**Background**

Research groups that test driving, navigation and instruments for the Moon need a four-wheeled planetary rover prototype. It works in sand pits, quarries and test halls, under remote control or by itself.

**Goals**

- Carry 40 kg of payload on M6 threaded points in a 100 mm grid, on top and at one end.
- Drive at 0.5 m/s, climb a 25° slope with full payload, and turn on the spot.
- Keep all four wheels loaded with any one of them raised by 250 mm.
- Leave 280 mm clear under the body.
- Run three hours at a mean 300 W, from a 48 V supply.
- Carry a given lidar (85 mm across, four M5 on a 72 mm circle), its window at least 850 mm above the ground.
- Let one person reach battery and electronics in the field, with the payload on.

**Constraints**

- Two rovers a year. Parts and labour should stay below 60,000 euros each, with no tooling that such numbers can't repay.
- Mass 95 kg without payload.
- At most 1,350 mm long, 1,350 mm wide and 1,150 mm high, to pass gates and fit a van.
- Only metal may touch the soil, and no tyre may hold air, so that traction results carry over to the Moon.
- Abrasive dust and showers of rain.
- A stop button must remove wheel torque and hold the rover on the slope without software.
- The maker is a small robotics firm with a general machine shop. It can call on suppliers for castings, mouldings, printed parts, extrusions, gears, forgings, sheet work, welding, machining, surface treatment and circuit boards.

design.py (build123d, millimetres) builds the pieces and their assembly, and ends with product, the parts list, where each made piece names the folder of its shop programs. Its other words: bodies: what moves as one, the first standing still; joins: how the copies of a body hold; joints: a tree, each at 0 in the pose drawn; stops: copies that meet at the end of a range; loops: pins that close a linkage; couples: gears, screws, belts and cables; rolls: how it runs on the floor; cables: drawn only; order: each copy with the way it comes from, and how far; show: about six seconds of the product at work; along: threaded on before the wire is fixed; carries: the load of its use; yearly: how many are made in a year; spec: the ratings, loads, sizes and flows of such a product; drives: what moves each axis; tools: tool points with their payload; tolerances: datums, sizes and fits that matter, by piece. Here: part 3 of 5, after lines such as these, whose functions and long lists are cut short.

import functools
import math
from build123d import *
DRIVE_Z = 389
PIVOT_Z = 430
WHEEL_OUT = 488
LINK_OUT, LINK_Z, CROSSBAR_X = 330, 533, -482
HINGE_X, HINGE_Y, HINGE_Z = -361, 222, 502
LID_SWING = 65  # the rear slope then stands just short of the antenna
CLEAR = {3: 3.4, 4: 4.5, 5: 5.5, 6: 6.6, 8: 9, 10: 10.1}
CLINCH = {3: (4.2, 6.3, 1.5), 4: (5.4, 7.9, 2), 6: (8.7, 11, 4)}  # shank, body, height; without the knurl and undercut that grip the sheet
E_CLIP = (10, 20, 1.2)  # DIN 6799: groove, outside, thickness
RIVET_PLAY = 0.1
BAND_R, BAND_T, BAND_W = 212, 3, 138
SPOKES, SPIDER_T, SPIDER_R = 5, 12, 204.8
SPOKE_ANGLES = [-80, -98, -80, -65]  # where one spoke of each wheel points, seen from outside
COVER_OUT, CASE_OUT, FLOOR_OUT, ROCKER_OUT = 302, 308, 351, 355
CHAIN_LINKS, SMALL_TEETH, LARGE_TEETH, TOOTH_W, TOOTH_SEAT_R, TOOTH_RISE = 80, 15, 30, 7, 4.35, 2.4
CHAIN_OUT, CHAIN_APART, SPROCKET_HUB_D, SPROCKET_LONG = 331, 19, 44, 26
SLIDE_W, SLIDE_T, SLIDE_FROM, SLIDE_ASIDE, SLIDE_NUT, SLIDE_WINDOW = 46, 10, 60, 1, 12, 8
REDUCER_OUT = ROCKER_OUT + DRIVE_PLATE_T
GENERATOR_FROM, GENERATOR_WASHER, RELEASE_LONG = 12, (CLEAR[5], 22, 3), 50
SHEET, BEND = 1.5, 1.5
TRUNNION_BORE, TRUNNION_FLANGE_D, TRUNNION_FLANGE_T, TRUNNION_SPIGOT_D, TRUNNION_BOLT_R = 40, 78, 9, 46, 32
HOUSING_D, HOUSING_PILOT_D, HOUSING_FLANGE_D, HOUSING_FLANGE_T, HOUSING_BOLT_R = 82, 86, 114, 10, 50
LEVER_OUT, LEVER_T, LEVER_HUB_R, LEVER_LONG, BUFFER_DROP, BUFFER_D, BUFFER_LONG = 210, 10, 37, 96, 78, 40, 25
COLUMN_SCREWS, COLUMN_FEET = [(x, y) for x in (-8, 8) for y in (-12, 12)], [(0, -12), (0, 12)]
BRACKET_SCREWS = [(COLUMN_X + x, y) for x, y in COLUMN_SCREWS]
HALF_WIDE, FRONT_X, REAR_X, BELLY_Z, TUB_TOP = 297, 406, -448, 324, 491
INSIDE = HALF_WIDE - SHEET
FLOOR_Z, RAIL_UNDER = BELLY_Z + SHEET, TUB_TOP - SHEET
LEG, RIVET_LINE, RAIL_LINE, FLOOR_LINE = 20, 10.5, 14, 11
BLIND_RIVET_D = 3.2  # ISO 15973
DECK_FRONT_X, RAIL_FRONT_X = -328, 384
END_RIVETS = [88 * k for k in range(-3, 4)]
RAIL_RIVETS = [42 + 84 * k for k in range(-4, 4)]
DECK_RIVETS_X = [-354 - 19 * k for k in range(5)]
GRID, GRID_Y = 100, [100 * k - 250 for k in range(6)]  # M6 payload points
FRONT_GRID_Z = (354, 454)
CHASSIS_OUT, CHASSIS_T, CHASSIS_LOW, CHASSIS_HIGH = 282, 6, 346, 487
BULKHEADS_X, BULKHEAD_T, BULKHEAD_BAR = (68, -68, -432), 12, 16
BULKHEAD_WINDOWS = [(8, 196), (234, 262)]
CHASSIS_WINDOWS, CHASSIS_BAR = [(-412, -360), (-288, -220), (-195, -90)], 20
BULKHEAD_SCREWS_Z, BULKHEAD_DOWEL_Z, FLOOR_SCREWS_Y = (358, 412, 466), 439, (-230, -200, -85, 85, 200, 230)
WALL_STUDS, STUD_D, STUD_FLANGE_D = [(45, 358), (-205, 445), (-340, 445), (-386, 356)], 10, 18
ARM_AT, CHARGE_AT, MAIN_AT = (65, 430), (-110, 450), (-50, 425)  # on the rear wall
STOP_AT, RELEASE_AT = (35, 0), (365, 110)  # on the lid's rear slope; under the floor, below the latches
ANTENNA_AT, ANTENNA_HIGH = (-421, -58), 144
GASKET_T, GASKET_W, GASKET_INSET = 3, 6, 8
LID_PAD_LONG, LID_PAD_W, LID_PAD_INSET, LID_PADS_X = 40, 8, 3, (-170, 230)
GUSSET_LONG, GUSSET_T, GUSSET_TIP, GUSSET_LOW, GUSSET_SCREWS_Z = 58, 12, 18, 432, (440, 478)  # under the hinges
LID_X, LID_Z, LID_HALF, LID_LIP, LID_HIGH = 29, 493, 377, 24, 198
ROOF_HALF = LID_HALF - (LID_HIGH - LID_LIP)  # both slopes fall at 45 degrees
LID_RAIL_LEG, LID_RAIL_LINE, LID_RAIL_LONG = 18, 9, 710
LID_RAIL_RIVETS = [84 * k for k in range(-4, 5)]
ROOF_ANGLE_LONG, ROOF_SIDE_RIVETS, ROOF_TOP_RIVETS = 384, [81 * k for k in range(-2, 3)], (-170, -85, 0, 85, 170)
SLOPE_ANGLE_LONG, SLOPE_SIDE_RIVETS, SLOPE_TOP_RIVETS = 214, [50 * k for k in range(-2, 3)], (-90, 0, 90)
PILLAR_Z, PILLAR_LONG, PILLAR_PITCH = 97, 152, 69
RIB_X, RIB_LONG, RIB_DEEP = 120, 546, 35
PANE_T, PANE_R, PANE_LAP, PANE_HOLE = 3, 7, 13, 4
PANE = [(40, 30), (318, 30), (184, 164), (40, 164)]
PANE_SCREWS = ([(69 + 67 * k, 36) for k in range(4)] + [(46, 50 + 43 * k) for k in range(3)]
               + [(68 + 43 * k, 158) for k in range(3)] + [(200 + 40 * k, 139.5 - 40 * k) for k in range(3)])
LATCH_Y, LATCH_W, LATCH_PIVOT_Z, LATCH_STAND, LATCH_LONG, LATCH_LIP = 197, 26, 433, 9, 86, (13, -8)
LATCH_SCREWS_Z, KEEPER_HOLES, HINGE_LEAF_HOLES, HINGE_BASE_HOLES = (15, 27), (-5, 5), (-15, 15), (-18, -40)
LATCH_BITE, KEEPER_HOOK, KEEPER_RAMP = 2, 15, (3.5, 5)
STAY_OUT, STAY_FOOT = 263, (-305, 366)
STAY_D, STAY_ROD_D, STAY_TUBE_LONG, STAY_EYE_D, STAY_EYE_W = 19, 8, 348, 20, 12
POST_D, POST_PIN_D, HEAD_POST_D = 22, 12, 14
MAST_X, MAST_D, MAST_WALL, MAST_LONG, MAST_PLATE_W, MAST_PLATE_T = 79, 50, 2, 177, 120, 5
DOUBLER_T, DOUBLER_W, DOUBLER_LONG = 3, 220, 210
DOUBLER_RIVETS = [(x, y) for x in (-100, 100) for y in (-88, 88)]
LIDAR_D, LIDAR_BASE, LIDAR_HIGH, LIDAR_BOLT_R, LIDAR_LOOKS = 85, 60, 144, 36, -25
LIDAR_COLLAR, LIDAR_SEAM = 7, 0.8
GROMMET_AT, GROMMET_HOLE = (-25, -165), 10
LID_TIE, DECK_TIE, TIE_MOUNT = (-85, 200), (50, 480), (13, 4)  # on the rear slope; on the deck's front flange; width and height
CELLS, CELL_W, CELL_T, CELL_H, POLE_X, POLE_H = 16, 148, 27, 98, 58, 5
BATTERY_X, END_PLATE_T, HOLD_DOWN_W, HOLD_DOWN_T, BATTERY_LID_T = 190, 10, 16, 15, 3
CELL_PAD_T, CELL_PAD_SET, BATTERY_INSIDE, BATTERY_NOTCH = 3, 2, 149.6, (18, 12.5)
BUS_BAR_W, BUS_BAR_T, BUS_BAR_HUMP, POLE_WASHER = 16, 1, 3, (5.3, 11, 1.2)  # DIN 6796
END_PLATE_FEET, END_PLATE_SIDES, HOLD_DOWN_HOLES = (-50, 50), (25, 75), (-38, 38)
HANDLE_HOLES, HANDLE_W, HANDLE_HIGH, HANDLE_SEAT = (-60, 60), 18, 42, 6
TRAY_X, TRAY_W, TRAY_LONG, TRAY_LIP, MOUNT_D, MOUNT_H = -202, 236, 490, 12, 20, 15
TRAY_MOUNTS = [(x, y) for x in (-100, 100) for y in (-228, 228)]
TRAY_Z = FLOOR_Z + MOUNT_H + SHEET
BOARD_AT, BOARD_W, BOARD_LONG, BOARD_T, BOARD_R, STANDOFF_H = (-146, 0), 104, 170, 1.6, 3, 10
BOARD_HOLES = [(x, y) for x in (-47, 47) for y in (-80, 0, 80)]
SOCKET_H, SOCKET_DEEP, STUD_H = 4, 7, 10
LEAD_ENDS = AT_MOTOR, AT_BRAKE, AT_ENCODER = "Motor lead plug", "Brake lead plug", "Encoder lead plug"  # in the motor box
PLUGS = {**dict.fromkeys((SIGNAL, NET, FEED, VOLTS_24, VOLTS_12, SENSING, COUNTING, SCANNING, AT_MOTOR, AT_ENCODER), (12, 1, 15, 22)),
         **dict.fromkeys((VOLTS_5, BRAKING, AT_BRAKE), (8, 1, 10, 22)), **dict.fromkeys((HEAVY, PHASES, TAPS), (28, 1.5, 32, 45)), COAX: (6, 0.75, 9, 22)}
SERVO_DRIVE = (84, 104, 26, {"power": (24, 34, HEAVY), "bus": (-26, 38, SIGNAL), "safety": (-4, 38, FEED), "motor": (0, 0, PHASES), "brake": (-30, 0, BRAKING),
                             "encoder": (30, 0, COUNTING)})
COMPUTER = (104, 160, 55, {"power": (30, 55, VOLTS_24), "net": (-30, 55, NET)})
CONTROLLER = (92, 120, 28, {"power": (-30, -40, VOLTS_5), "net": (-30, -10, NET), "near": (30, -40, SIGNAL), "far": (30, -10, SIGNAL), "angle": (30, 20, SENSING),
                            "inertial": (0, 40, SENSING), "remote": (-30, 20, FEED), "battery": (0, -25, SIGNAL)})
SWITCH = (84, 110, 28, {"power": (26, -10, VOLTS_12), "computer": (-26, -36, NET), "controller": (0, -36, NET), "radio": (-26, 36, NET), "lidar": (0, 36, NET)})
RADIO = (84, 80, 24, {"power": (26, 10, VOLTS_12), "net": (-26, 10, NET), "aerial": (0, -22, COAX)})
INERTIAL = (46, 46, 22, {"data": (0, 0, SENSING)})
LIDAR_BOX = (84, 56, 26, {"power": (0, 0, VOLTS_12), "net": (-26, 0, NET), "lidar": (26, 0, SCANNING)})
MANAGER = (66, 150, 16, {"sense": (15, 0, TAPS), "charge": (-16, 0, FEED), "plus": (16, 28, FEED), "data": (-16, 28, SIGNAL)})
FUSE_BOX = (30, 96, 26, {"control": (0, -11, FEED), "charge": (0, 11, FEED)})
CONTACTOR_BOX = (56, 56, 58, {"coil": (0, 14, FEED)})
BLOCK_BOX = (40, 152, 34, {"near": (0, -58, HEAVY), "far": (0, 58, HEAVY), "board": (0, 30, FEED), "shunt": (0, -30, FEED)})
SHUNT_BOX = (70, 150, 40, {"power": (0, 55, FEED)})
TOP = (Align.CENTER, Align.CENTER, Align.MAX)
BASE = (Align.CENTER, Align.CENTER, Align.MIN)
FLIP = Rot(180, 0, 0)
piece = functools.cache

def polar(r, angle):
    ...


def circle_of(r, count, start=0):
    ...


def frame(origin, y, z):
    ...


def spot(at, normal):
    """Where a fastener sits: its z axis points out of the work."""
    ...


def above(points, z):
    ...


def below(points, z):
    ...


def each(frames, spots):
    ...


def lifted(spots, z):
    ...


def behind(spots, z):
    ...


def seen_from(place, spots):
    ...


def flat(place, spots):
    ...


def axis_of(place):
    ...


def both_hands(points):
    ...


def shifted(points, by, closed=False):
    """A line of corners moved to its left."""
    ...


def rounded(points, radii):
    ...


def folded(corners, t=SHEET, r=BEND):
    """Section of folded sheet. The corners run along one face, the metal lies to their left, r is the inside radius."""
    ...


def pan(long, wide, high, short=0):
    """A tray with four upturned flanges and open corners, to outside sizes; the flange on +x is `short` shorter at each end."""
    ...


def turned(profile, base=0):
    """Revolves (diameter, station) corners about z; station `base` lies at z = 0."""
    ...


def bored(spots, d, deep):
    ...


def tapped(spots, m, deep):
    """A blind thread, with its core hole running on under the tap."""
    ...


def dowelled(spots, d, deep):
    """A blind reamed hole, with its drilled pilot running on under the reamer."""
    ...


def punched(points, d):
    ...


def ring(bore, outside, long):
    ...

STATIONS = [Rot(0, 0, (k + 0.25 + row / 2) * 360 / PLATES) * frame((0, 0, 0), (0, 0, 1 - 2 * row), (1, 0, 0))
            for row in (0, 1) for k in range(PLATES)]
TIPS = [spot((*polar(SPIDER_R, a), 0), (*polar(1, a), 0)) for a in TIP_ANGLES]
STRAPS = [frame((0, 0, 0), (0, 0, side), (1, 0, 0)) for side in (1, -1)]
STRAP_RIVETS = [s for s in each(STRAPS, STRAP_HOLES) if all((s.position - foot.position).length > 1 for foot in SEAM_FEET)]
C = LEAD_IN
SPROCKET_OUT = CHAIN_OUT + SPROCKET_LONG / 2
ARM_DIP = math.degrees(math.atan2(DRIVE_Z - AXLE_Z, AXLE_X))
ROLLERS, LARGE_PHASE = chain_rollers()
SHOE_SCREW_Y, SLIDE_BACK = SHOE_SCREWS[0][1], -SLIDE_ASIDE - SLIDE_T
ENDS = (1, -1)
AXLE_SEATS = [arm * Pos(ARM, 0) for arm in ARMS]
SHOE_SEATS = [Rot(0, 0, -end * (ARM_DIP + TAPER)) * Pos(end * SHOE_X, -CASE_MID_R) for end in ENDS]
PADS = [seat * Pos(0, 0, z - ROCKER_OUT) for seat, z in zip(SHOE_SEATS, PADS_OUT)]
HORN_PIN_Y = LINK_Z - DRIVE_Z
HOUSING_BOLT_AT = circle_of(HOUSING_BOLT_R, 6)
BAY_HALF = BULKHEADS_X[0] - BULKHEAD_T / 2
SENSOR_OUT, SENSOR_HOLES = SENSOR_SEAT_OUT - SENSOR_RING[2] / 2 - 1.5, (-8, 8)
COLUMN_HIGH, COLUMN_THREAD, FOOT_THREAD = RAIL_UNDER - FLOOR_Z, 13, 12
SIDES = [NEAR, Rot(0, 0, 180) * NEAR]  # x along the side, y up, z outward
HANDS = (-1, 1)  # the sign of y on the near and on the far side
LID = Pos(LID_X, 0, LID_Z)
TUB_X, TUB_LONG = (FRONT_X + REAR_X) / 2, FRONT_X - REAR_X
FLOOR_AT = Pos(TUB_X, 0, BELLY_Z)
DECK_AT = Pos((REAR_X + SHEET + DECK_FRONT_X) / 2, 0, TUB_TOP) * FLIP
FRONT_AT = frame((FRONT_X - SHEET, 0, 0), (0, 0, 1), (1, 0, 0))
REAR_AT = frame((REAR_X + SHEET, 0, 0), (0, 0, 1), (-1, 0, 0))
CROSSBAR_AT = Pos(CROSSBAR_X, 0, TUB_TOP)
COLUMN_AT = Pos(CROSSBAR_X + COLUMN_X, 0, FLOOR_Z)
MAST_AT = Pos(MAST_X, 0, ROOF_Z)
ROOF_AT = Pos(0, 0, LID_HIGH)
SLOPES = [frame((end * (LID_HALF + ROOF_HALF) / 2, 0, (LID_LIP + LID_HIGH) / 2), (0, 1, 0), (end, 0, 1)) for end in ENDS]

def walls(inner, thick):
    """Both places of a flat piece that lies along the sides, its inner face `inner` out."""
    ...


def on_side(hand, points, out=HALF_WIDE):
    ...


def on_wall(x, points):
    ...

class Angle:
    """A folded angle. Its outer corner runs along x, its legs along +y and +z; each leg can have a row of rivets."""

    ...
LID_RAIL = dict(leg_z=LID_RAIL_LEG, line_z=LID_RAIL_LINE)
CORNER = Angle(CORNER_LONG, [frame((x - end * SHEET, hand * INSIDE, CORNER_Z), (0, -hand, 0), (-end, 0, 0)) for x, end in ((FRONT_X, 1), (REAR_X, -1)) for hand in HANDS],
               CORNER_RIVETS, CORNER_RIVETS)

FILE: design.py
SIDE_RAIL = Angle(RAIL_FRONT_X - DECK_FRONT_X - 1, [frame(((RAIL_FRONT_X + DECK_FRONT_X) / 2, hand * INSIDE, TUB_TOP), (0, -hand, 0), (0, 0, -1)) for hand in HANDS],
                  on_z=RAIL_RIVETS, line_z=RAIL_LINE)
FRONT_RAIL = Angle(2 * INSIDE - 1, [frame((FRONT_X - SHEET, 0, TUB_TOP), (-1, 0, 0), (0, 0, -1))], on_z=END_RIVETS, line_z=RAIL_LINE)
LID_SIDE_RAIL = Angle(LID_RAIL_LONG, [LID * frame((0, hand * INSIDE, 0), (0, -hand, 0), (0, 0, 1)) for hand in HANDS], on_z=LID_RAIL_RIVETS, **LID_RAIL)
LATCH_RAIL, HINGE_RAIL = (Angle(2 * INSIDE - 1, [LID * frame((end * (LID_HALF - SHEET), 0, 0), (-end, 0, 0), (0, 0, 1))], on_z=END_RIVETS, **LID_RAIL) for end in ENDS)
ROOF_ANGLE = Angle(ROOF_ANGLE_LONG, [LID * ROOF_AT * frame((0, hand * INSIDE, -SHEET), (0, -hand, 0), (0, 0, -1)) for hand in HANDS], ROOF_TOP_RIVETS, ROOF_SIDE_RIVETS)
SLOPE_ANGLE = Angle(SLOPE_ANGLE_LONG, [LID * slope * frame((0, hand * INSIDE, -SHEET), (0, -hand, 0), (0, 0, -1)) for hand in HANDS for slope in SLOPES],
                    SLOPE_TOP_RIVETS, SLOPE_SIDE_RIVETS)
PILLAR = Angle(PILLAR_LONG, [LID * frame((hand * RIVET_LINE, hand * INSIDE, PILLAR_Z), (-hand, 0, 0), (0, -hand, 0)) for hand in HANDS], (-PILLAR_PITCH, 0))
ROOF_RIB = Angle(RIB_LONG, [LID * ROOF_AT * frame((end * (RIB_X + RIVET_LINE + 1), 0, -SHEET), (-end, 0, 0), (0, 0, -1)) for end in ENDS], END_RIVETS, leg_z=RIB_DEEP)

SIDE_RIVETS_X = [DECK_RIVETS_X[0], DECK_RIVETS_X[-1], *[(RAIL_FRONT_X + DECK_FRONT_X) / 2 + x for x in RAIL_RIVETS], FRONT_X - 16]
FLOOR_RIVETS = ([s for hand in HANDS for s in on_side(hand, [(x, BELLY_Z + FLOOR_LINE) for x in SIDE_RIVETS_X])]
                + [s for x in (FRONT_X, REAR_X) for s in on_wall(x, [(y, BELLY_Z + FLOOR_LINE) for y in END_RIVETS])])
DECK_RIVETS = ([s for hand in HANDS for s in on_side(hand, [(x, TUB_TOP - RAIL_LINE) for x in DECK_RIVETS_X])]
               + on_wall(REAR_X, [(y, TUB_TOP - RAIL_LINE) for y in END_RIVETS]))
WALL_RIVETS = CORNER.rivets + SIDE_RAIL.rivets + FRONT_RAIL.rivets + DECK_RIVETS
LID_ANGLES = (LID_SIDE_RAIL, LATCH_RAIL, HINGE_RAIL, ROOF_ANGLE, SLOPE_ANGLE, PILLAR, ROOF_RIB)
LID_RIVETS = [s for angle in LID_ANGLES for s in angle.rivets]
FRONT_GRID = on_wall(FRONT_X, [(y, z) for z in FRONT_GRID_Z for y in GRID_Y])
LID_GRID = (each([LID * ROOF_AT], above([(GRID * (k - 1.5), y) for k in range(4) for y in GRID_Y], 0))
            + each([LID * slope for slope in SLOPES], above([(GRID * k, y) for k in (-1, 0, 1) for y in GRID_Y], 0)))
MAST_BOLT_AT = [(x * GRID / 2, y * GRID / 2) for x in ENDS for y in ENDS]
DOUBLER_SPOTS = each([LID * ROOF_AT], above(DOUBLER_RIVETS, 0))
STUD_SPOTS = [s for hand in HANDS for s in on_side(hand, WALL_STUDS)]
LIDAR_BOLT_AT = circle_of(LIDAR_BOLT_R, 4)
LID_ROW_Z = LID_Z + LID_RAIL_LINE
KEEPER_SPOTS = on_wall(FRONT_X, [(hand * LATCH_Y + y, LID_ROW_Z) for hand in HANDS for y in KEEPER_HOLES])
LATCH_SPOTS = on_wall(FRONT_X, [(hand * LATCH_Y, LATCH_PIVOT_Z + z) for hand in HANDS for z in LATCH_SCREWS_Z])
LEAF_SPOTS = on_wall(LID_X - LID_HALF, [(hand * HINGE_Y + y, LID_ROW_Z) for hand in HANDS for y in HINGE_LEAF_HOLES])
HINGE_SPOTS = above([(HINGE_X + x, hand * HINGE_Y) for hand in HANDS for x in HINGE_BASE_HOLES], TUB_TOP)
STAY_HEAD = (LID_X, LID_Z + PILLAR_Z + PILLAR_PITCH)
PANE_SPOTS = [s for hand in HANDS for end in ENDS for s in on_side(hand, [(LID_X + end * x, LID_Z + z) for x, z in PANE_SCREWS])]
GROMMET_SPOT = LID * ROOF_AT * Pos(*GROMMET_AT)
WALL_FITTINGS = on_wall(REAR_X, [ARM_AT, CHARGE_AT, MAIN_AT])
STOP_SPOT, RELEASE_SPOT = LID * SLOPES[1] * Pos(*STOP_AT), Pos(*RELEASE_AT, BELLY_Z) * FLIP
LID_TIES = each([LID * SLOPES[1]], below([(LID_TIE[0], hand * LID_TIE[1]) for hand in HANDS], -SHEET))
DECK_TIES = [spot((DECK_FRONT_X, hand * DECK_TIE[0], DECK_TIE[1]), (1, 0, 0)) for hand in HANDS]
FITTING_HOLE, ANTENNA_HOLE = 22.5, 6.5  # IEC 60947-5-1 panel hole; SMA bulkhead

# where the electrics stand
SERVO_AT = [Pos(0, hand * 138, FLOOR_Z) * Rot(0, 0, 90 + 90 * hand) for hand in HANDS]
FUSE_AT, CONTACTOR_AT, BLOCK_AT, SHUNT_AT = Pos(40, 33, FLOOR_Z), Pos(27, -48, FLOOR_Z), Pos(-36, 0, FLOOR_Z), Pos(345, -145, FLOOR_Z)
COMPUTER_AT, SWITCH_AT, RADIO_AT = Pos(-259, -130, TRAY_Z), Pos(-259, 20, TRAY_Z), Pos(-259, 160, TRAY_Z)
CONTROLLER_AT, INERTIAL_AT, LIDAR_BOX_AT = Pos(-146, -155, TRAY_Z), Pos(-125, 118, TRAY_Z), Pos(-146, 180, TRAY_Z)
TRAY_AT = Pos(TRAY_X, 0, TRAY_Z - SHEET)
BATTERY_AT = Pos(BATTERY_X, 0, FLOOR_Z)
CELL_PITCH = CELL_T + CELL_PAD_SET
STACK_HALF = (CELLS * CELL_PITCH - CELL_PAD_SET) / 2
END_PLATE_Y = STACK_HALF + CELL_PAD_SET + END_PLATE_T / 2
END_PLATES = [Pos(0, hand * END_PLATE_Y, SHEET) for hand in HANDS]
HOLD_DOWN_Z = SHEET + CELL_H
BATTERY_HIGH = HOLD_DOWN_Z + HOLD_DOWN_T
MANAGER_AT = BATTERY_AT * Pos(0, 0, BATTERY_HIGH + BATTERY_LID_T)


def feet(box):
    """The two tapped holes under a bought box."""
    return [(side * (box[0] / 2 - 8), side * (box[1] / 2 - 8)) for side in ENDS]


def under(*units):
    return [place * s for place, box in units for s in below(feet(box), 0)]


FLOOR_UNIT_SPOTS = under(*[(place, SERVO_DRIVE) for place in SERVO_AT], (FUSE_AT, FUSE_BOX), (CONTACTOR_AT, CONTACTOR_BOX), (BLOCK_AT, BLOCK_BOX), (SHUNT_AT, SHUNT_BOX))
TRAY_UNIT_SPOTS = under((COMPUTER_AT, COMPUTER), (SWITCH_AT, SWITCH), (RADIO_AT, RADIO), (CONTROLLER_AT, CONTROLLER), (INERTIAL_AT, INERTIAL), (LIDAR_BOX_AT, LIDAR_BOX))
MOUNT_SPOTS = below([(TRAY_X + x, y) for x, y in TRAY_MOUNTS], FLOOR_Z)
FRAME_FEET = below([(x, y) for x in BULKHEADS_X for y in FLOOR_SCREWS_Y], FLOOR_Z) + each([COLUMN_AT], below(COLUMN_FEET, 0))
END_PLATE_UNDER = below([(x, 0) for x in END_PLATE_FEET], 0)
END_PLATE_OVER = above([(x, 0) for x in HOLD_DOWN_HOLES], CELL_H) + above([(x, 0) for x in HANDLE_HOLES], CELL_H + HOLD_DOWN_T)
END_PLATE_BESIDE = [spot((end * BATTERY_INSIDE / 2, 0, z), (end, 0, 0)) for end in ENDS for z in END_PLATE_SIDES]
BATTERY_FEET = each([BATTERY_AT * p for p in END_PLATES], lifted(END_PLATE_UNDER, SHEET))
BOARD_SPOTS = each([Pos(*BOARD_AT)], above(BOARD_HOLES, TRAY_Z))


def facing(place, spots, z=SHEET):
    """Of these spots, those on the outer face of a flat panel, in its own x and y."""
    return [(s.position.X, s.position.Y) for s in seen_from(place, spots) if abs(s.position.Z - z) < 0.01 and axis_of(s).Z > 0.99]


def on_metal(part, place, spots):
    """Of these spots, those whose fastener passes through the piece."""
    return [s for s in seen_from(place, spots) if part.is_inside((s * Pos(0, 0, -SHEET / 2)).position)]

# ================================================================ tub
@piece
def make_tub_floor():
    with BuildPart() as part:
        add(pan(TUB_LONG - 2 * SHEET, 2 * INSIDE, LEG))
        bored(seen_from(FLOOR_AT, FLOOR_RIVETS), BLIND_RIVET_D + RIVET_PLAY, 2 * SHEET)
        bored(seen_from(FLOOR_AT, lifted(FRAME_FEET + BATTERY_FEET, SHEET)), CLEAR[5], SHEET)
        bored(seen_from(FLOOR_AT, lifted(FLOOR_UNIT_SPOTS + MOUNT_SPOTS, SHEET)), CLEAR[4], SHEET)
        bored(seen_from(FLOOR_AT, [RELEASE_SPOT]), FITTING_HOLE, SHEET)
    return part.part


@piece
def make_deck():
    with BuildPart() as part:
        add(pan(DECK_FRONT_X - REAR_X - SHEET, 2 * INSIDE, LEG, INSIDE - CHASSIS_OUT - 4))
        bored(seen_from(DECK_AT, DECK_RIVETS), 3 + RIVET_PLAY, 2 * SHEET)
        bored(seen_from(DECK_AT, each([CROSSBAR_AT], above(BRACKET_SCREWS, 0))), CLEAR[6], SHEET)
        bored(seen_from(DECK_AT, HINGE_SPOTS), CLEAR[4], SHEET)
        bored(seen_from(DECK_AT, above([ANTENNA_AT], TUB_TOP)), ANTENNA_HOLE, SHEET)
    return part.part


def wall_panel(place, left, right, *holes):
    with BuildPart() as part:
        with BuildSketch():
            add(rounded([(left, BELLY_Z), (right, BELLY_Z), (right, TUB_TOP), (left, TUB_TOP)], 2))
            for spots, d in ((WALL_RIVETS, 3 + RIVET_PLAY), (FLOOR_RIVETS, BLIND_RIVET_D + RIVET_PLAY), *holes):
                punched(facing(place, spots), d)
        extrude(amount=SHEET)
    return part.part


@piece
def make_tub_side():
    return wall_panel(walls(INSIDE, SHEET)[0], REAR_X, FRONT_X, (on_side(-1, [(0, PIVOT_Z)]), TRUNNION_FLANGE_D + 3), (STUD_SPOTS, CLEAR[5]))


@piece
def make_front_panel():
    return wall_panel(FRONT_AT, -INSIDE, INSIDE, (FRONT_GRID, CLINCH[6][0]), (LATCH_SPOTS, CLEAR[4]))


@piece
def make_rear_panel():
    return wall_panel(REAR_AT, -INSIDE, INSIDE, (WALL_FITTINGS, FITTING_HOLE))


@piece
def make_corner_angle():
    return CORNER.shape()


@piece
def make_side_rail():
    return SIDE_RAIL.shape()


@piece
def make_front_rail():
    return FRONT_RAIL.shape()


@piece
def make_lid_gasket():
    """Drawn as cut: the shut lid squeezes it by a third, with about 45 N at each latch, and then stands on its pads."""
    long, wide = 2 * (LID_HALF - SHEET - GASKET_INSET), 2 * (INSIDE - GASKET_INSET)
    with BuildPart() as part:
        with BuildSketch():
            RectangleRounded(long, wide, GASKET_W + 4)
            RectangleRounded(long - 2 * GASKET_W, wide - 2 * GASKET_W, 4, mode=Mode.SUBTRACT)
        extrude(amount=GASKET_T)
    return part.part


LID_PAD_T = LID_Z - TUB_TOP


@piece
def make_lid_pad():
    """Six of them carry lid and payload past the gasket, from wall to wall."""
    with BuildPart() as part:
        with BuildSketch():
            RectangleRounded(LID_PAD_LONG, LID_PAD_W, 1)
        extrude(amount=LID_PAD_T)
    return part.part


# ---------------------------------------------------------------- chassis
CHASSIS_FROM, CHASSIS_TO = BULKHEADS_X[-1] - BULKHEAD_T / 2 - 1, BULKHEADS_X[0] + BULKHEAD_T / 2 + 6
CHASSIS_SCREWS = [(x, z) for x in BULKHEADS_X for z in BULKHEAD_SCREWS_Z]
CHASSIS_DOWELS = [(x, BULKHEAD_DOWEL_Z) for x in BULKHEADS_X]
# A bulkhead's frame: x across the rover, y up from the floor, z through its thickness.
BULKHEAD_AT = [frame((x, 0, 0), (0, 0, 1), (1, 0, 0)) for x in BULKHEADS_X]
BULKHEAD_ENDS = [spot((hand * CHASSIS_OUT, z, 0), (hand, 0, 0)) for hand in HANDS for z in BULKHEAD_SCREWS_Z]
BULKHEAD_PINS = [spot((hand * CHASSIS_OUT, BULKHEAD_DOWEL_Z, 0), (hand, 0, 0)) for hand in HANDS]
BULKHEAD_UNDER = [spot((y, FLOOR_Z, 0), (0, -1, 0)) for y in FLOOR_SCREWS_Y]
GUSSET_SCREWS = [(hand * HINGE_Y, z) for hand in HANDS for z in GUSSET_SCREWS_Z]
BUFFER_HOLES = [(hand * (LEVER_OUT + LEVER_T / 2), PIVOT_Z - BUFFER_DROP) for hand in HANDS]
SENSOR_SCREWS = [(-SENSOR_OUT, PIVOT_Z + z) for z in SENSOR_HOLES]
BULKHEAD_THREAD, BULKHEAD_PIN_DEEP = 13, 10


@piece
def make_chassis_plate():
    """The same on both sides, so its screws lie in plain holes."""
    with BuildPart() as part:
        with BuildSketch():
            add(rounded([(CHASSIS_FROM, CHASSIS_LOW), (CHASSIS_TO, CHASSIS_LOW), (CHASSIS_TO, CHASSIS_HIGH), (CHASSIS_FROM, CHASSIS_HIGH)], 4))
            for a, b in CHASSIS_WINDOWS:
                with Locations(((a + b) / 2, (CHASSIS_LOW + CHASSIS_HIGH) / 2)):
                    RectangleRounded(b - a, CHASSIS_HIGH - CHASSIS_LOW - 2 * CHASSIS_BAR, 14, mode=Mode.SUBTRACT)
            punched([(0, PIVOT_Z)], HOUSING_PILOT_D)
            punched([(x, PIVOT_Z + y) for x, y in HOUSING_BOLT_AT], 6)
            punched(CHASSIS_SCREWS, CLEAR[6])
            punched(CHASSIS_DOWELS, 5)
            punched([STAY_FOOT], CLEAR[6])
            punched(WALL_STUDS, STUD_D)
        extrude(amount=CHASSIS_T)
    return part.part


STUD_STAND, STUD_SPIGOT = INSIDE - CHASSIS_OUT - CHASSIS_T, CHASSIS_T - 0.5
STUD_OUTSIDE = [(STUD_D - 0.96, -STUD_SPIGOT), (STUD_D + 0.04, C - STUD_SPIGOT), (STUD_D + 0.04, 0), (STUD_FLANGE_D, 0), (STUD_FLANGE_D, STUD_STAND - C),
                (STUD_FLANGE_D - 2 * C, STUD_STAND)]


@piece
def make_wall_stud():
    """Carries the tub's side, with lid and payload, on the chassis plate. The wall keeps it from working out."""
    with BuildPart() as part:
        turned([(5, -STUD_SPIGOT), *STUD_OUTSIDE, (5, STUD_STAND)])
    return part.part


@piece
def make_bulkhead():
    """All three are drilled alike."""
    high = RAIL_UNDER - FLOOR_Z
    with BuildPart() as part:
        with BuildSketch():
            with Locations((0, FLOOR_Z + high / 2)):
                Rectangle(2 * CHASSIS_OUT, high)
            for a, b in BULKHEAD_WINDOWS:
                with Locations(*[(hand * (a + b) / 2, FLOOR_Z + high / 2) for hand in HANDS]):
                    RectangleRounded(b - a, high - 2 * BULKHEAD_BAR, 12, mode=Mode.SUBTRACT)
            punched(BUFFER_HOLES, 8)
            punched(GUSSET_SCREWS, CLEAR[5])
            punched(SENSOR_SCREWS, CLEAR[3])
        extrude(amount=BULKHEAD_T / 2, both=True)
        tapped(BULKHEAD_ENDS, 6, BULKHEAD_THREAD)
        tapped(BULKHEAD_UNDER, 5, FOOT_THREAD)
        dowelled(BULKHEAD_PINS, 5, BULKHEAD_PIN_DEEP)
    return part.part


GUSSET_X = BULKHEADS_X[-1] + BULKHEAD_T / 2
GUSSET_BEHIND = [spot((0, z - RAIL_UNDER, 0), (-1, 0, 0)) for z in GUSSET_SCREWS_Z]
GUSSET_OVER = [spot((HINGE_X + x - GUSSET_X, 0, 0), (0, 1, 0)) for x in HINGE_BASE_HOLES]
GUSSET_THREADS = (14.5, 12)


@piece
def make_hinge_gusset():
    """Takes a hinge's 600 N, when the stays hold the loaded lid, from the deck to the rear bulkhead."""
    low = GUSSET_LOW - RAIL_UNDER
    with BuildPart() as part:
        with BuildSketch():
            add(rounded([(0, 0), (0, low), (GUSSET_TIP, low), (GUSSET_LONG, -GUSSET_TIP), (GUSSET_LONG, 0)], 2))
        extrude(amount=GUSSET_T / 2, both=True)
        tapped(GUSSET_BEHIND, 5, GUSSET_THREADS[0])
        tapped(GUSSET_OVER, 4, GUSSET_THREADS[1])
    return part.part


# ================================================================ lid
LID_CORNERS = both_hands([(LID_HALF, 0), (LID_HALF, LID_LIP), (ROOF_HALF, LID_HIGH)])


@piece
def make_lid_skin():
    with BuildPart() as part:
        with BuildSketch(Plane.XZ):
            add(folded(LID_CORNERS))
        extrude(amount=INSIDE, both=True)
        for spots, d in ((LID_RIVETS + DOUBLER_SPOTS, 3 + RIVET_PLAY), (LID_GRID, CLINCH[6][0]), (KEEPER_SPOTS, CLEAR[3]), (LEAF_SPOTS, CLEAR[4]),
                         (each([MAST_AT], above(MAST_BOLT_AT, 0)), CLEAR[6]), ([GROMMET_SPOT], GROMMET_HOLE), ([STOP_SPOT], FITTING_HOLE)):
            bored(on_metal(part.part, LID, spots), d, SHEET)
    return part.part


@piece
def make_lid_side():
    place = LID * walls(INSIDE, SHEET)[0]
    with BuildPart() as part:
        with BuildSketch():
            add(rounded(LID_CORNERS, [1, 3, 3, 3, 3, 1]))
            for end in ENDS:
                add(rounded([(end * x, y) for x, y in shifted(PANE, PANE_LAP, closed=True)], 4), mode=Mode.SUBTRACT)
            punched(facing(place, LID_RIVETS), 3 + RIVET_PLAY)
            punched(facing(place, PANE_SPOTS), CLINCH[3][0])
            punched([(0, PILLAR_Z + PILLAR_PITCH)], CLEAR[6])
        extrude(amount=SHEET)
    return part.part


@piece
def make_pane():
    """Its holes are oversize, to let it grow in the sun."""
    with BuildPart() as part:
        with BuildSketch():
            add(rounded(PANE, PANE_R))
            punched(PANE_SCREWS, PANE_HOLE)
        extrude(amount=PANE_T / 2, both=True)
    return part.part


@piece
def make_lid_side_rail():
    return LID_SIDE_RAIL.shape()


@piece
def make_latch_rail():
    return LATCH_RAIL.shape((LATCH_RAIL.row([hand * LATCH_Y + y for hand in HANDS for y in KEEPER_HOLES]), CLEAR[3]))


@piece
def make_hinge_rail():
    return HINGE_RAIL.shape((HINGE_RAIL.row([hand * HINGE_Y + y for hand in HANDS for y in HINGE_LEAF_HOLES]), CLINCH[4][0]))


@piece
def make_roof_angle():
    return ROOF_ANGLE.shape()


@piece
def make_slope_angle():
    return SLOPE_ANGLE.shape()


@piece
def make_pillar():
    return PILLAR.shape((below([(PILLAR_PITCH, RIVET_LINE)], 0), CLEAR[6]))


@piece
def make_roof_rib():
    return ROOF_RIB.shape()


@piece
def make_roof_doubler():
    """Reaches from rib to rib, so that they take a push on the mast."""
    with BuildPart() as part:
        with BuildSketch():
            RectangleRounded(DOUBLER_W, DOUBLER_LONG, 8)
            punched([(x + MAST_X - LID_X, y) for x, y in MAST_BOLT_AT], CLINCH[6][0])
            with GridLocations(GRID, GRID, 2, 2):
                Circle(7, mode=Mode.SUBTRACT)
            punched(DOUBLER_RIVETS, 3 + RIVET_PLAY)
        extrude(amount=DOUBLER_T)
    return part.part


@piece
def make_mast_plate():
    """Foot and top alike: each gives a driver its way to the other's screws."""
    with BuildPart() as part:
        with BuildSketch():
            RectangleRounded(MAST_PLATE_W, MAST_PLATE_W, 5)
            punched([(0, 0)], 20)
            punched(MAST_BOLT_AT, CLEAR[6])
            punched(LIDAR_BOLT_AT, CLEAR[5])
        extrude(amount=MAST_PLATE_T)
    return part.part


@piece
def make_mast_tube():
    return ring(MAST_D - 2 * MAST_WALL, MAST_D, MAST_LONG)


LIDAR_LEAD = (*polar(LIDAR_D / 2, 215), 9)


@piece
def make_lidar_base():
    with BuildPart() as part:
        turned([(0, 0), (LIDAR_D, 0), (LIDAR_D, LIDAR_BASE - 1), (LIDAR_D - 2, LIDAR_BASE), (20, LIDAR_BASE), (20, LIDAR_BASE + 10),
                (30, LIDAR_BASE + 10), (30, LIDAR_BASE + 16), (0, LIDAR_BASE + 16)])
        add(Pos(0, 0, LIDAR_BASE - LIDAR_COLLAR) * ring(LIDAR_D - 2 * LIDAR_SEAM, LIDAR_D + 1, LIDAR_SEAM), mode=Mode.SUBTRACT)
        bored(below(LIDAR_BOLT_AT, 0), 5, 10)
    return part.part


@piece
def make_lidar_window():
    with BuildPart() as part:
        with BuildSketch(Plane.YZ.offset(20)):
            with Locations((0, LIDAR_BASE + 36)):
                SlotOverall(58, 32)
        extrude(amount=LIDAR_D)
        add(Pos(0, 0, LIDAR_BASE) * ring(LIDAR_D - 6, LIDAR_D, LIDAR_HIGH), mode=Mode.INTERSECT)
    return part.part


@piece
def make_lidar_head():
    with BuildPart() as part:
        turned([(20.2, LIDAR_BASE + 0.2), (LIDAR_D - 2, LIDAR_BASE + 0.2), (LIDAR_D, LIDAR_BASE + 1.2), (LIDAR_D, LIDAR_HIGH - 2), (LIDAR_D - 4, LIDAR_HIGH), (0, LIDAR_HIGH),
                (0, LIDAR_BASE + 16.1), (30.2, LIDAR_BASE + 16.1), (30.2, LIDAR_BASE + 9.9), (20.2, LIDAR_BASE + 9.9)])
        add(make_lidar_window(), mode=Mode.SUBTRACT)
    return part.part


@piece
def make_grommet():
    with BuildPart() as part:
        turned([(5, 2), (14, 2), (14, 0), (GROMMET_HOLE, 0), (GROMMET_HOLE, -SHEET), (11.5, -SHEET), (GROMMET_HOLE, -SHEET - 2), (5, -SHEET - 2)])
    return part.part


@piece
def make_tie_mount():
    wide, high = TIE_MOUNT
    with BuildPart() as part:
        Box(wide, wide, high, align=BASE)
        with Locations((0, 0, high / 2)), PolarLocations(0, 2, angular_range=180):
            Box(wide, 3, 1.4, mode=Mode.SUBTRACT)
    return part.part


# ---------------------------------------------------------------- latch, hinge and stay (y along the pivot)
KEEPER_Z, KEEPER_H, KEEPER_W, KEEPER_T = LID_ROW_Z - LATCH_PIVOT_Z, 12, 18, 8
LATCH_SWING = round(math.degrees(math.acos(-LATCH_STAND / math.hypot(*LATCH_LIP)) + math.atan2(LATCH_LIP[1], LATCH_LIP[0])), 1)


@piece
def make_latch_base():
    with BuildPart() as part:
        with BuildSketch(Plane.XZ):
            Circle(4.5)
            Polygon((-LATCH_STAND, -4), (0, -4), (0, 33), (-LATCH_STAND, 33), align=None)
        extrude(amount=7, both=True)
        Cylinder(2, LATCH_W, rotation=(90, 0, 0))
        bored([spot((-LATCH_STAND, 0, z), (-1, 0, 0)) for z in LATCH_SCREWS_Z], 4, 8)
    return part.part


def hook_line(x, drop=0):
    """A point of the keeper's top, which rises away from the lid."""
    return x, KEEPER_Z + KEEPER_H / 2 - drop + (x + LATCH_STAND) * math.tan(math.radians(KEEPER_HOOK))


@piece
def make_latch_lever():
    """Rubber, and fitted 5 mm longer than it is free, which pulls about 90 N. Of that stretch, 2 mm are drawn into the keeper"""
    back = 1 - LATCH_STAND
    with BuildPart() as part:
        with BuildSketch(Plane.XZ):
            add(rounded([(back, -8), LATCH_LIP, (LATCH_LIP[0], -3), (8, 3), (11, 24), (3, 42), (2, LATCH_LONG), (back, LATCH_LONG)], [8, 0, 2, 4, 14, 14, 4, 0]))
            Circle(2.1, mode=Mode.SUBTRACT)
        extrude(amount=LATCH_W / 2, both=True)
        with BuildSketch(Plane.XZ):
            Polygon((-LATCH_STAND, -9), (6, -9), (6, 20), (1, 35), (-LATCH_STAND, 35), align=None)
        extrude(amount=7.1, both=True, mode=Mode.SUBTRACT)
        with BuildSketch(Plane.XZ):
            front, low = KEEPER_T + 0.5 - LATCH_STAND, KEEPER_Z - KEEPER_H / 2 - LATCH_BITE
            Polygon((-LATCH_STAND, low), (front, low), hook_line(front, LATCH_BITE), hook_line(-LATCH_STAND, LATCH_BITE), align=None)
        extrude(amount=KEEPER_W / 2 + 0.5, both=True, mode=Mode.SUBTRACT)
    return part.part


@piece
def make_latch_keeper():
    """The lever rides up its ramp; its pull then seats it down the hook, toward the lid."""
    front, low = KEEPER_T - LATCH_STAND, KEEPER_Z - KEEPER_H / 2
    with BuildPart() as part:
        with BuildSketch(Plane.XZ):
            add(rounded([(-LATCH_STAND, low), (front, low), hook_line(front, KEEPER_RAMP[1]), hook_line(front - KEEPER_RAMP[0]), hook_line(-LATCH_STAND)], [0, 1, 0, 1, 0]))
        extrude(amount=KEEPER_W / 2, both=True)
        bored([spot((-LATCH_STAND, y, KEEPER_Z), (-1, 0, 0)) for y in KEEPER_HOLES], 3, 7)
    return part.part


HINGE_REACH, HINGE_LEAF_T, HINGE_HIGH = LID_X - LID_HALF - HINGE_X, 3, HINGE_Z + 7 - TUB_TOP


@piece
def make_hinge_base():
    low = TUB_TOP - HINGE_Z
    with BuildPart() as part:
        with BuildSketch(Plane.XZ):
            Circle(7)
            add(rounded([(-49, low), (3, low), (3, 0), (0, 7), (-49, 7)], [0, 0, 0, 0, 4]))
        extrude(amount=10, both=True)
        Box(16, 11.2, 16, mode=Mode.SUBTRACT)
        Cylinder(2.5, 20, rotation=(90, 0, 0))
        bored(below([(x, 0) for x in HINGE_BASE_HOLES], low), CLEAR[4], HINGE_HIGH)
    return part.part


@piece
def make_hinge_leaf():
    with BuildPart() as part:
        with BuildSketch(Plane.XZ):
            Circle(6)
            Rectangle(HINGE_REACH, 12, align=(Align.MIN, Align.CENTER))
            Circle(2.55, mode=Mode.SUBTRACT)
        extrude(amount=5.5, both=True)
        with Locations((HINGE_REACH, 0, 2)):
            Box(HINGE_LEAF_T, 42, 18, align=(Align.MAX, Align.CENTER, Align.CENTER))
        bored([spot((HINGE_REACH, y, LID_ROW_Z - HINGE_Z), (1, 0, 0)) for y in HINGE_LEAF_HOLES], CLEAR[4], HINGE_LEAF_T)
    return part.part


def stay_line(opened):
    return Vector(HINGE_X, HINGE_Z) + (Vector(STAY_HEAD) - Vector(HINGE_X, HINGE_Z)).rotate(Axis.Z, opened) - Vector(STAY_FOOT)


# At 0, 30 and 65 degrees the stays lift 21, 16 and 7 N m against the bare lid's 26, 17 and 0. The hinges' 10 N m of friction hold the rest,
# so the lid stays shut when the latches come off, and rises with 20 N at its edge. The end of the stays' stroke is its stop.
# They are rigid against closing until their button is held; their throttle then lets the lid, with its payload on, down in no less than 6 seconds.
STAY_SHUT, STAY_STROKE = stay_line(0).length, stay_line(LID_SWING).length - stay_line(0).length
STAY_RISE, STAY_SWING = stay_line(0).get_angle(Vector(1, 0)), math.ceil(stay_line(0).get_angle(stay_line(LID_SWING)))
STAY_MOUTH, PISTON = STAY_SHUT - STAY_TUBE_LONG, 10
PISTON_AT, STAY_BORE, STAY_VALVE = STAY_MOUTH + 12 + STAY_STROKE, STAY_D - 3, (14, 13, 31)  # the release head: diameter, from, to


def stay_half(profile, eye_z):
    """z along the gas spring, y through its eye."""
    with BuildPart() as part:
        turned(profile)
        with Locations((0, 0, eye_z)):
            Cylinder(STAY_EYE_D / 2, STAY_EYE_W, rotation=(90, 0, 0))
            Cylinder(POST_PIN_D / 2 + 0.05, STAY_EYE_W, rotation=(90, 0, 0), mode=Mode.SUBTRACT)
    return part.part


@piece
def make_stay_rod():
    d, low, high = STAY_VALVE
    return stay_half([(0, 0), (STAY_ROD_D, 0), (STAY_ROD_D, low), (d, low), (d, high), (STAY_ROD_D, high), (STAY_ROD_D, PISTON_AT), (STAY_BORE, PISTON_AT),
                      (STAY_BORE, PISTON_AT + PISTON), (0, PISTON_AT + PISTON)], 0)


@piece
def make_stay_tube():
    floor = PISTON_AT + PISTON + 0.1
    return stay_half([(STAY_ROD_D + 0.1, STAY_MOUTH), (STAY_D, STAY_MOUTH), (STAY_D, STAY_SHUT - 20), (10, STAY_SHUT - 16), (10, STAY_SHUT), (0, STAY_SHUT),
                      (0, floor), (STAY_BORE + 0.1, floor), (STAY_BORE + 0.1, STAY_MOUTH + 12), (STAY_ROD_D + 0.1, STAY_MOUTH + 12)], STAY_SHUT)


POST_OUT, POST_CLIP, POST_THREAD, BAR_THREAD = STAY_OUT + STAY_EYE_W / 2 + 0.1, STAY_EYE_W + 0.3, 11.5, 14
CLIP_GROOVE = (E_CLIP[0], E_CLIP[2] + 0.05)
FOOT_POST, HEAD_POST = CHASSIS_OUT - POST_OUT, INSIDE - SHEET - POST_OUT
# z from the shoulder toward the pin's end
POST_OUTSIDE = [(POST_D - 2 * C, -FOOT_POST), (POST_D, C - FOOT_POST), (POST_D, 0), (POST_PIN_D, 0), (POST_PIN_D, POST_CLIP + 3), (POST_PIN_D - 2 * C, POST_CLIP + 3.5)]
BAR_OUTSIDE = [(POST_PIN_D - 2 * C, -POST_OUT), (POST_PIN_D, C - POST_OUT), (POST_PIN_D, POST_OUT - C), (POST_PIN_D - 2 * C, POST_OUT)]


def clip_groove(shoulder):
    add(shoulder * Pos(0, 0, POST_CLIP) * ring(CLIP_GROOVE[0], POST_D, CLIP_GROOVE[1]), mode=Mode.SUBTRACT)


@piece
def make_foot_post():
    with BuildPart() as part:
        turned([(0, -FOOT_POST), *POST_OUTSIDE, (0, POST_OUTSIDE[-1][1])])
        clip_groove(Pos())
        tapped([Pos(0, 0, -FOOT_POST) * FLIP], 6, POST_THREAD)
    return part.part


@piece
def make_stay_bar():
    """Runs through the heads of both stays, so that the lid's sides take their push in the plane of the sheet."""
    ends = [Pos(0, 0, POST_OUT), FLIP * Pos(0, 0, POST_OUT)]
    with BuildPart() as part:
        turned([(0, -POST_OUT), *BAR_OUTSIDE, (0, POST_OUT)])
        for end in ends:
            clip_groove(end * FLIP)
        tapped(ends, 6, BAR_THREAD)
    return part.part


@piece
def make_head_post():
    """Stands between the stay bar and the lid's pillar."""
    return ring(CLEAR[6], HEAD_POST_D, HEAD_POST)


# ================================================================ battery
CELL_AT = [Pos(0, CELL_PITCH * (k - (CELLS - 1) / 2), SHEET) * Rot(0, 0, 180 * k) for k in range(CELLS)]  # plus on its own +x
POLE_Z = SHEET + CELL_H + POLE_H
POLES = [(end * POLE_X, 0) for end in ENDS]
BUS_BAR_AT = [Pos((-1) ** k * POLE_X, CELL_PITCH * (k + 1 - CELLS / 2), POLE_Z) for k in range(CELLS - 1)]
LUG_TURN, LUG_BARREL, LUG_PALM = 25, 8.4, 14
BATTERY_ENDS = [Pos(-POLE_X, hand * (STACK_HALF - CELL_T / 2), POLE_Z) * Rot(0, 0, 180 + LUG_TURN * hand) for hand in HANDS]  # minus, plus
BATTERY_HALF, LUG_LONG = END_PLATE_Y + END_PLATE_T / 2, 30
BATTERY_LONG = 2 * BATTERY_HALF + 8
HOLD_DOWN_ENDS = [(0, hand * END_PLATE_Y) for hand in HANDS]
HOLD_DOWN_AT = [(x, y) for _, y in HOLD_DOWN_ENDS for x in HOLD_DOWN_HOLES]
HANDLE_AT = [(x, y) for _, y in HOLD_DOWN_ENDS for x in HANDLE_HOLES]
LUG_CROSSING = STACK_HALF - CELL_T / 2 - ((BATTERY_INSIDE + SHEET) / 2 - POLE_X) * math.tan(math.radians(LUG_TURN))
LEAD_NOTCHES = [*[(-BATTERY_INSIDE / 2, hand * LUG_CROSSING) for hand in HANDS], (BATTERY_INSIDE / 2, CELL_PITCH)]
END_PLATE_THREAD = 12


@piece
def make_cell():
    with BuildPart() as part:
        with BuildSketch():
            RectangleRounded(CELL_W, CELL_T, 2)
        extrude(amount=CELL_H)
        chamfer(part.edges().group_by(Axis.Z)[0], 1.2)
        with Locations(*above(POLES, CELL_H)):
            Cylinder(8, POLE_H, align=BASE)
        bored(above(POLES, CELL_H + POLE_H), 5, 8)
    return part.part


@piece
def make_bus_bar():
    """Its hump gives as the cells swell, and spares the poles."""
    half = [(CELL_PITCH / 2 + BUS_BAR_W / 2, 0), (6.5, 0), (2.5, BUS_BAR_HUMP)]
    with BuildPart() as part:
        with BuildSketch(Plane.YZ):
            add(folded(both_hands(half)[::-1], BUS_BAR_T, BUS_BAR_T))
        extrude(amount=BUS_BAR_W / 2, both=True)
        bored(above([(0, side * CELL_PITCH / 2) for side in ENDS], BUS_BAR_T), CLEAR[5], BUS_BAR_T)
    return part.part


@piece
def make_cable_lug():
    with BuildPart() as part:
        with BuildSketch():
            SlotCenterPoint((LUG_PALM / 2 - 3, 0), (LUG_PALM - 6, 0), 12)
            punched([(0, 0)], 5.3)
        extrude(amount=BUS_BAR_T)
        with BuildSketch(Plane.YZ.offset(LUG_PALM - 4)):
            with Locations((0, LUG_BARREL / 2)):
                Circle(LUG_BARREL / 2)
        extrude(amount=LUG_LONG - LUG_PALM + 4)
    return part.part


BOOT_FROM = LUG_PALM + 0.2
BOOT_SEAT = frame((BOOT_FROM, 0, LUG_BARREL / 2), (0, 0, 1), (1, 0, 0))


@piece
def make_lug_boot():
    """Covers the lug's barrel from inside the box to the cable's own sheath."""
    end, bore, outside = LUG_LONG - BOOT_FROM, LUG_BARREL + 0.1, LUG_BARREL + 2
    with BuildPart() as part:
        turned([(bore, 0), (outside, 0), (outside, end + 1), (8, end + 6), (6.2, end + 6), (6.2, end), (bore, end)])
    return part.part


@piece
def make_battery_box():
    """Its walls rise to the lid, and shut in poles and bus bars. Lined with 0.1 mm polyimide film, which is not drawn"""
    half = BATTERY_INSIDE / 2 + SHEET
    with BuildPart() as part:
        with BuildSketch(Plane.XZ):
            add(folded([(-half, BATTERY_HIGH), (-half, 0), (half, 0), (half, BATTERY_HIGH)]))
        extrude(amount=BATTERY_HALF, both=True)
        for x, y in LEAD_NOTCHES:
            with BuildSketch(Plane.YZ.offset(x)):
                with Locations((y, BATTERY_HIGH)):
                    RectangleRounded(BATTERY_NOTCH[0], 2 * BATTERY_NOTCH[1], 3)
            extrude(amount=2 * SHEET, both=True, mode=Mode.SUBTRACT)
        bored(each(END_PLATES, lifted(END_PLATE_UNDER, SHEET)), CLEAR[5], SHEET)
        bored(each(END_PLATES, lifted(END_PLATE_BESIDE, SHEET)), CLEAR[5], SHEET)
    return part.part


@piece
def make_end_plate():
    with BuildPart() as part:
        with BuildSketch(Plane.XZ) as outline:
            Rectangle(BATTERY_INSIDE, CELL_H + HOLD_DOWN_T, align=(Align.CENTER, Align.MIN))
            fillet(outline.vertices(), 3)
            with Locations(*[(x, CELL_H) for x in HOLD_DOWN_HOLES]):
                Rectangle(HOLD_DOWN_W + 0.6, HOLD_DOWN_T, align=(Align.CENTER, Align.MIN), mode=Mode.SUBTRACT)
            with Locations(*[(side * 29, CELL_H / 2) for side in ENDS]):
                RectangleRounded(46, 58, 10, mode=Mode.SUBTRACT)
        extrude(amount=END_PLATE_T / 2, both=True)
        tapped(END_PLATE_UNDER + END_PLATE_OVER + END_PLATE_BESIDE, 5, END_PLATE_THREAD)
    return part.part


@piece
def make_cell_pad():
    """Drawn as cut, and squeezed by a third. One at each face of each cell: together they take cells from 0.3 under to 0.5 over size, and their swelling."""
    with BuildPart() as part:
        with BuildSketch():
            RectangleRounded(CELL_W - 4, CELL_H - 4, 3)
        extrude(amount=CELL_PAD_T)
    return part.part


@piece
def make_hold_down():
    """Two of them leave the cells' vents free between."""
    with BuildPart() as part:
        Box(HOLD_DOWN_W, BATTERY_LONG, HOLD_DOWN_T, align=BASE)
        bored(above(HOLD_DOWN_ENDS, HOLD_DOWN_T), CLEAR[5], HOLD_DOWN_T)
    return part.part


@piece
def make_battery_lid():
    with BuildPart() as part:
        with BuildSketch():
            RectangleRounded(CELL_W + 6, BATTERY_LONG, 4)
            punched(HOLD_DOWN_AT + HANDLE_AT, 6)
            punched(feet(MANAGER), CLEAR[4])
        extrude(amount=BATTERY_LID_T)
    return part.part


@piece
def make_battery_handle():
    outer, inner = HANDLE_HOLES[1] + HANDLE_W / 2, HANDLE_HOLES[1] - HANDLE_W / 2
    with BuildPart() as part:
        with BuildSketch(Plane.XZ):
            add(rounded(both_hands([(outer, 0), (outer, HANDLE_HIGH)]), [0, 14, 14, 0]))
            add(rounded(both_hands([(inner, 0), (inner, HANDLE_HIGH - 9)]), [0, 8, 8, 0]), mode=Mode.SUBTRACT)
        extrude(amount=HANDLE_W / 2, both=True)
        for d, deep in ((CLEAR[5], HANDLE_HIGH), (10, HANDLE_HIGH - HANDLE_SEAT)):
            bored(above([(x, 0) for x in HANDLE_HOLES], HANDLE_HIGH), d, deep)
    return part.part

# ================================================================ electrics
def bought_box(size, studs=(), fins=0):
    long, wide, high = size[:3]
    with BuildPart() as part:
        with BuildSketch():
            RectangleRounded(long, wide, 4)
        extrude(amount=high)
        chamfer(part.edges().group_by(Axis.Z)[-1], 1)
        if fins:
            with Locations((0, -18, high)), GridLocations(0, 10, 1, fins):
                Box(long, 6, 14, align=TOP, mode=Mode.SUBTRACT)
        for x, y, kind in size[3].values():
            thread, _, shell, _ = PLUGS[kind]
            with Locations((x, y, high)):
                Cylinder(shell / 2, SOCKET_H, align=BASE)
            bored([Pos(x, y, high + SOCKET_H)], thread, SOCKET_DEEP)
        if studs:
            with Locations(*above(studs, high)):
                Cylinder(7, STUD_H, align=BASE)
        bored(below(feet(size), 0), 4, 9)
    return part.part


@piece
def make_plug(kind):
    thread, _, shell, high = PLUGS[kind]
    with BuildPart() as part:
        turned([(0, -6), (thread, -6), (thread, 0), (shell, 0), (shell, 0.4 * high), (shell - 2, 0.4 * high + 1), (0.6 * shell, high), (0, high)])
    return part.part


@piece
def make_tray():
    with BuildPart() as part:
        add(pan(TRAY_W, TRAY_LONG, TRAY_LIP))
        bored(above(TRAY_MOUNTS + flat(TRAY_AT, TRAY_UNIT_SPOTS), SHEET), CLEAR[4], SHEET)
        bored(seen_from(TRAY_AT, BOARD_SPOTS), CLINCH[3][0], SHEET)
    return part.part


@piece
def make_rubber_mount():
    with BuildPart() as part:
        Cylinder(MOUNT_D / 2, MOUNT_H, align=BASE)
        bored([Pos(0, 0, MOUNT_H), FLIP], 4, 6)
    return part.part


@piece
def make_standoff():
    return ring(3, CLINCH[3][0], STANDOFF_H)


@piece
def make_power_board():
    with BuildPart() as part:
        with BuildSketch():
            chamfer(Rectangle(BOARD_W, BOARD_LONG).vertices(), BOARD_R)
            punched(BOARD_HOLES, 3.2)
        extrude(amount=BOARD_T)
    return part.part


FITTING_DEEP = 45


def panel_fitting(face):
    """The outside of a 22 mm panel device; its thread passes through the wall."""
    with BuildPart() as part:
        turned([(0, -FITTING_DEEP), (19, -FITTING_DEEP), (19, -12), (22, -12), (22, 0), *face, (0, face[-1][1])])
    return part.part


@piece
def make_stop_button():
    return panel_fitting([(30, 0), (30, 8), (18, 10), (18, 18), (40, 20), (40, 26), (30, 31)])


@piece
def make_arm_button():
    return panel_fitting([(29, 0), (29, 8), (22, 9), (22, 11)])


@piece
def make_release_button():
    return panel_fitting([(28, 0), (28, 3), (18, 3), (18, 8)])


@piece
def make_charge_socket():
    return panel_fitting([(32, 0), (32, 3), (26, 3), (26, 16)])


@piece
def make_main_switch():
    return panel_fitting([(29, 0), (29, 8), (20, 9), (20, 16)])


@piece
def make_panel_nut(m, flats, high):
    with BuildPart() as part:
        with BuildSketch():
            RegularPolygon(flats / 2, 6, major_radius=False)
            Circle(m / 2, mode=Mode.SUBTRACT)
        extrude(amount=high)
    return part.part


@piece
def make_antenna():
    with BuildPart() as part:
        turned([(0, -10), (6, -10), (6, 0), (12, 0), (12, 28), (7, 34), (7, 102), (11, 110), (11, ANTENNA_HIGH - 2), (7, ANTENNA_HIGH), (0, ANTENNA_HIGH)])
    return part.part


# ================================================================ where every copy lies
def out(z):
    return Pos(0, 0, z)


def keyed(seat, end, wanted):
    """An axle's frame, turned to the tooth of its sprocket that lies nearest the wanted spoke angle."""
    tooth, step = 90 - end * (90 + ARM_DIP - LARGE_PHASE - 180 / LARGE_TEETH), 360 / LARGE_TEETH
    return Pos(seat.position) * Rot(0, 0, tooth + step * round((wanted - tooth) / step))


DRIVES = [side * Pos(0, DRIVE_Z) for side in SIDES]
SHAFTS = [drive * Rot(0, 0, 90) for drive in DRIVES]
CONES = each(DRIVES, AXLE_SEATS)
AXLES = [DRIVES[k // 2] * keyed(AXLE_SEATS[k % 2], ENDS[k % 2], angle) for k, angle in enumerate(SPOKE_ANGLES)]
WHEELS = lifted(AXLES, WHEEL_OUT)
TREAD = each(WHEELS, STATIONS)
ROCKERS = lifted(DRIVES, ROCKER_OUT)
SPROCKET_SEATS = [out(SPROCKET_OUT), out(SPROCKET_OUT - SPROCKET_LONG) * FLIP]
SHOES = each(DRIVES, [seat * out(CHAIN_OUT) * Rot(0, 90 - 90 * end, 0) for seat, end in zip(SHOE_SEATS, ENDS)])
CLAMPS = behind(each(each(ROCKERS, PADS), [Pos(0, SHOE_SCREW_Y)]), SLIDE_T)
GENERATOR_ENDS = behind(DRIVES, -REDUCER_OUT - GENERATOR_FROM)
HORN_PINS = [drive * Pos(0, HORN_PIN_Y, LINK_OUT) for drive in DRIVES]
BAR_ENDS = [Pos(CROSSBAR_X, hand * LINK_OUT, LINK_Z) for hand in HANDS]
RODS = [frame((CROSSBAR_X / 2, hand * LINK_OUT, LINK_Z), (0, 0, 1), (1, 0, 0)) for hand in HANDS]
EYES = [eye for hand in HANDS for eye in (frame((0, hand * LINK_OUT, LINK_Z), (0, 0, 1), (0, 1, 0)), Pos(CROSSBAR_X, hand * LINK_OUT, LINK_Z))]
STAYS = [Pos(STAY_FOOT[0], hand * STAY_OUT, STAY_FOOT[1]) * Rot(0, 90 - STAY_RISE, 0) for hand in HANDS]
FOOT_POSTS, HEAD_POSTS = ([Location(Plane((x, hand * POST_OUT, z), (0, 0, -1), (0, -hand, 0))) for hand in HANDS] for x, z in (STAY_FOOT, STAY_HEAD))
LIDAR_AT = MAST_AT * out(2 * MAST_PLATE_T + MAST_LONG)
SENSOR_AT = frame((-BAY_HALF, -SENSOR_OUT, PIVOT_Z), (0, 0, 1), (1, 0, 0))
DOUBLER_AT = LID * ROOF_AT * out(-SHEET - DOUBLER_T)
GUSSETS = [frame((GUSSET_X, hand * HINGE_Y, RAIL_UNDER), (0, 0, 1), (0, -1, 0)) for hand in HANDS]
BOARD_ON = Pos(*BOARD_AT, TRAY_Z - SHEET + STANDOFF_H)
PLUGGED = [*[(place, SERVO_DRIVE) for place in SERVO_AT], (FUSE_AT, FUSE_BOX), (CONTACTOR_AT, CONTACTOR_BOX), (BLOCK_AT, BLOCK_BOX), (MANAGER_AT, MANAGER),
           (COMPUTER_AT, COMPUTER), (SWITCH_AT, SWITCH), (RADIO_AT, RADIO), (CONTROLLER_AT, CONTROLLER), (INERTIAL_AT, INERTIAL), (LIDAR_BOX_AT, LIDAR_BOX),
           (SHUNT_AT, SHUNT_BOX)]
TUB_PLUGS = [kind for kind in PLUGS if kind not in LEAD_ENDS]

AT = {
    # wheels
    "Spider": WHEELS,
    "Rim": each(WHEELS, [Rot(0, 0, 180)]),
    "Tread band": WHEELS,
    "Band strap": each(WHEELS, STRAPS),
    "Strap rivet": each(WHEELS, STRAP_RIVETS),
    "Rim screw": each(WHEELS, lifted(TIPS, BAND_R - SPIDER_R)),
    "Tread spring": lifted(TREAD, BAND_R),
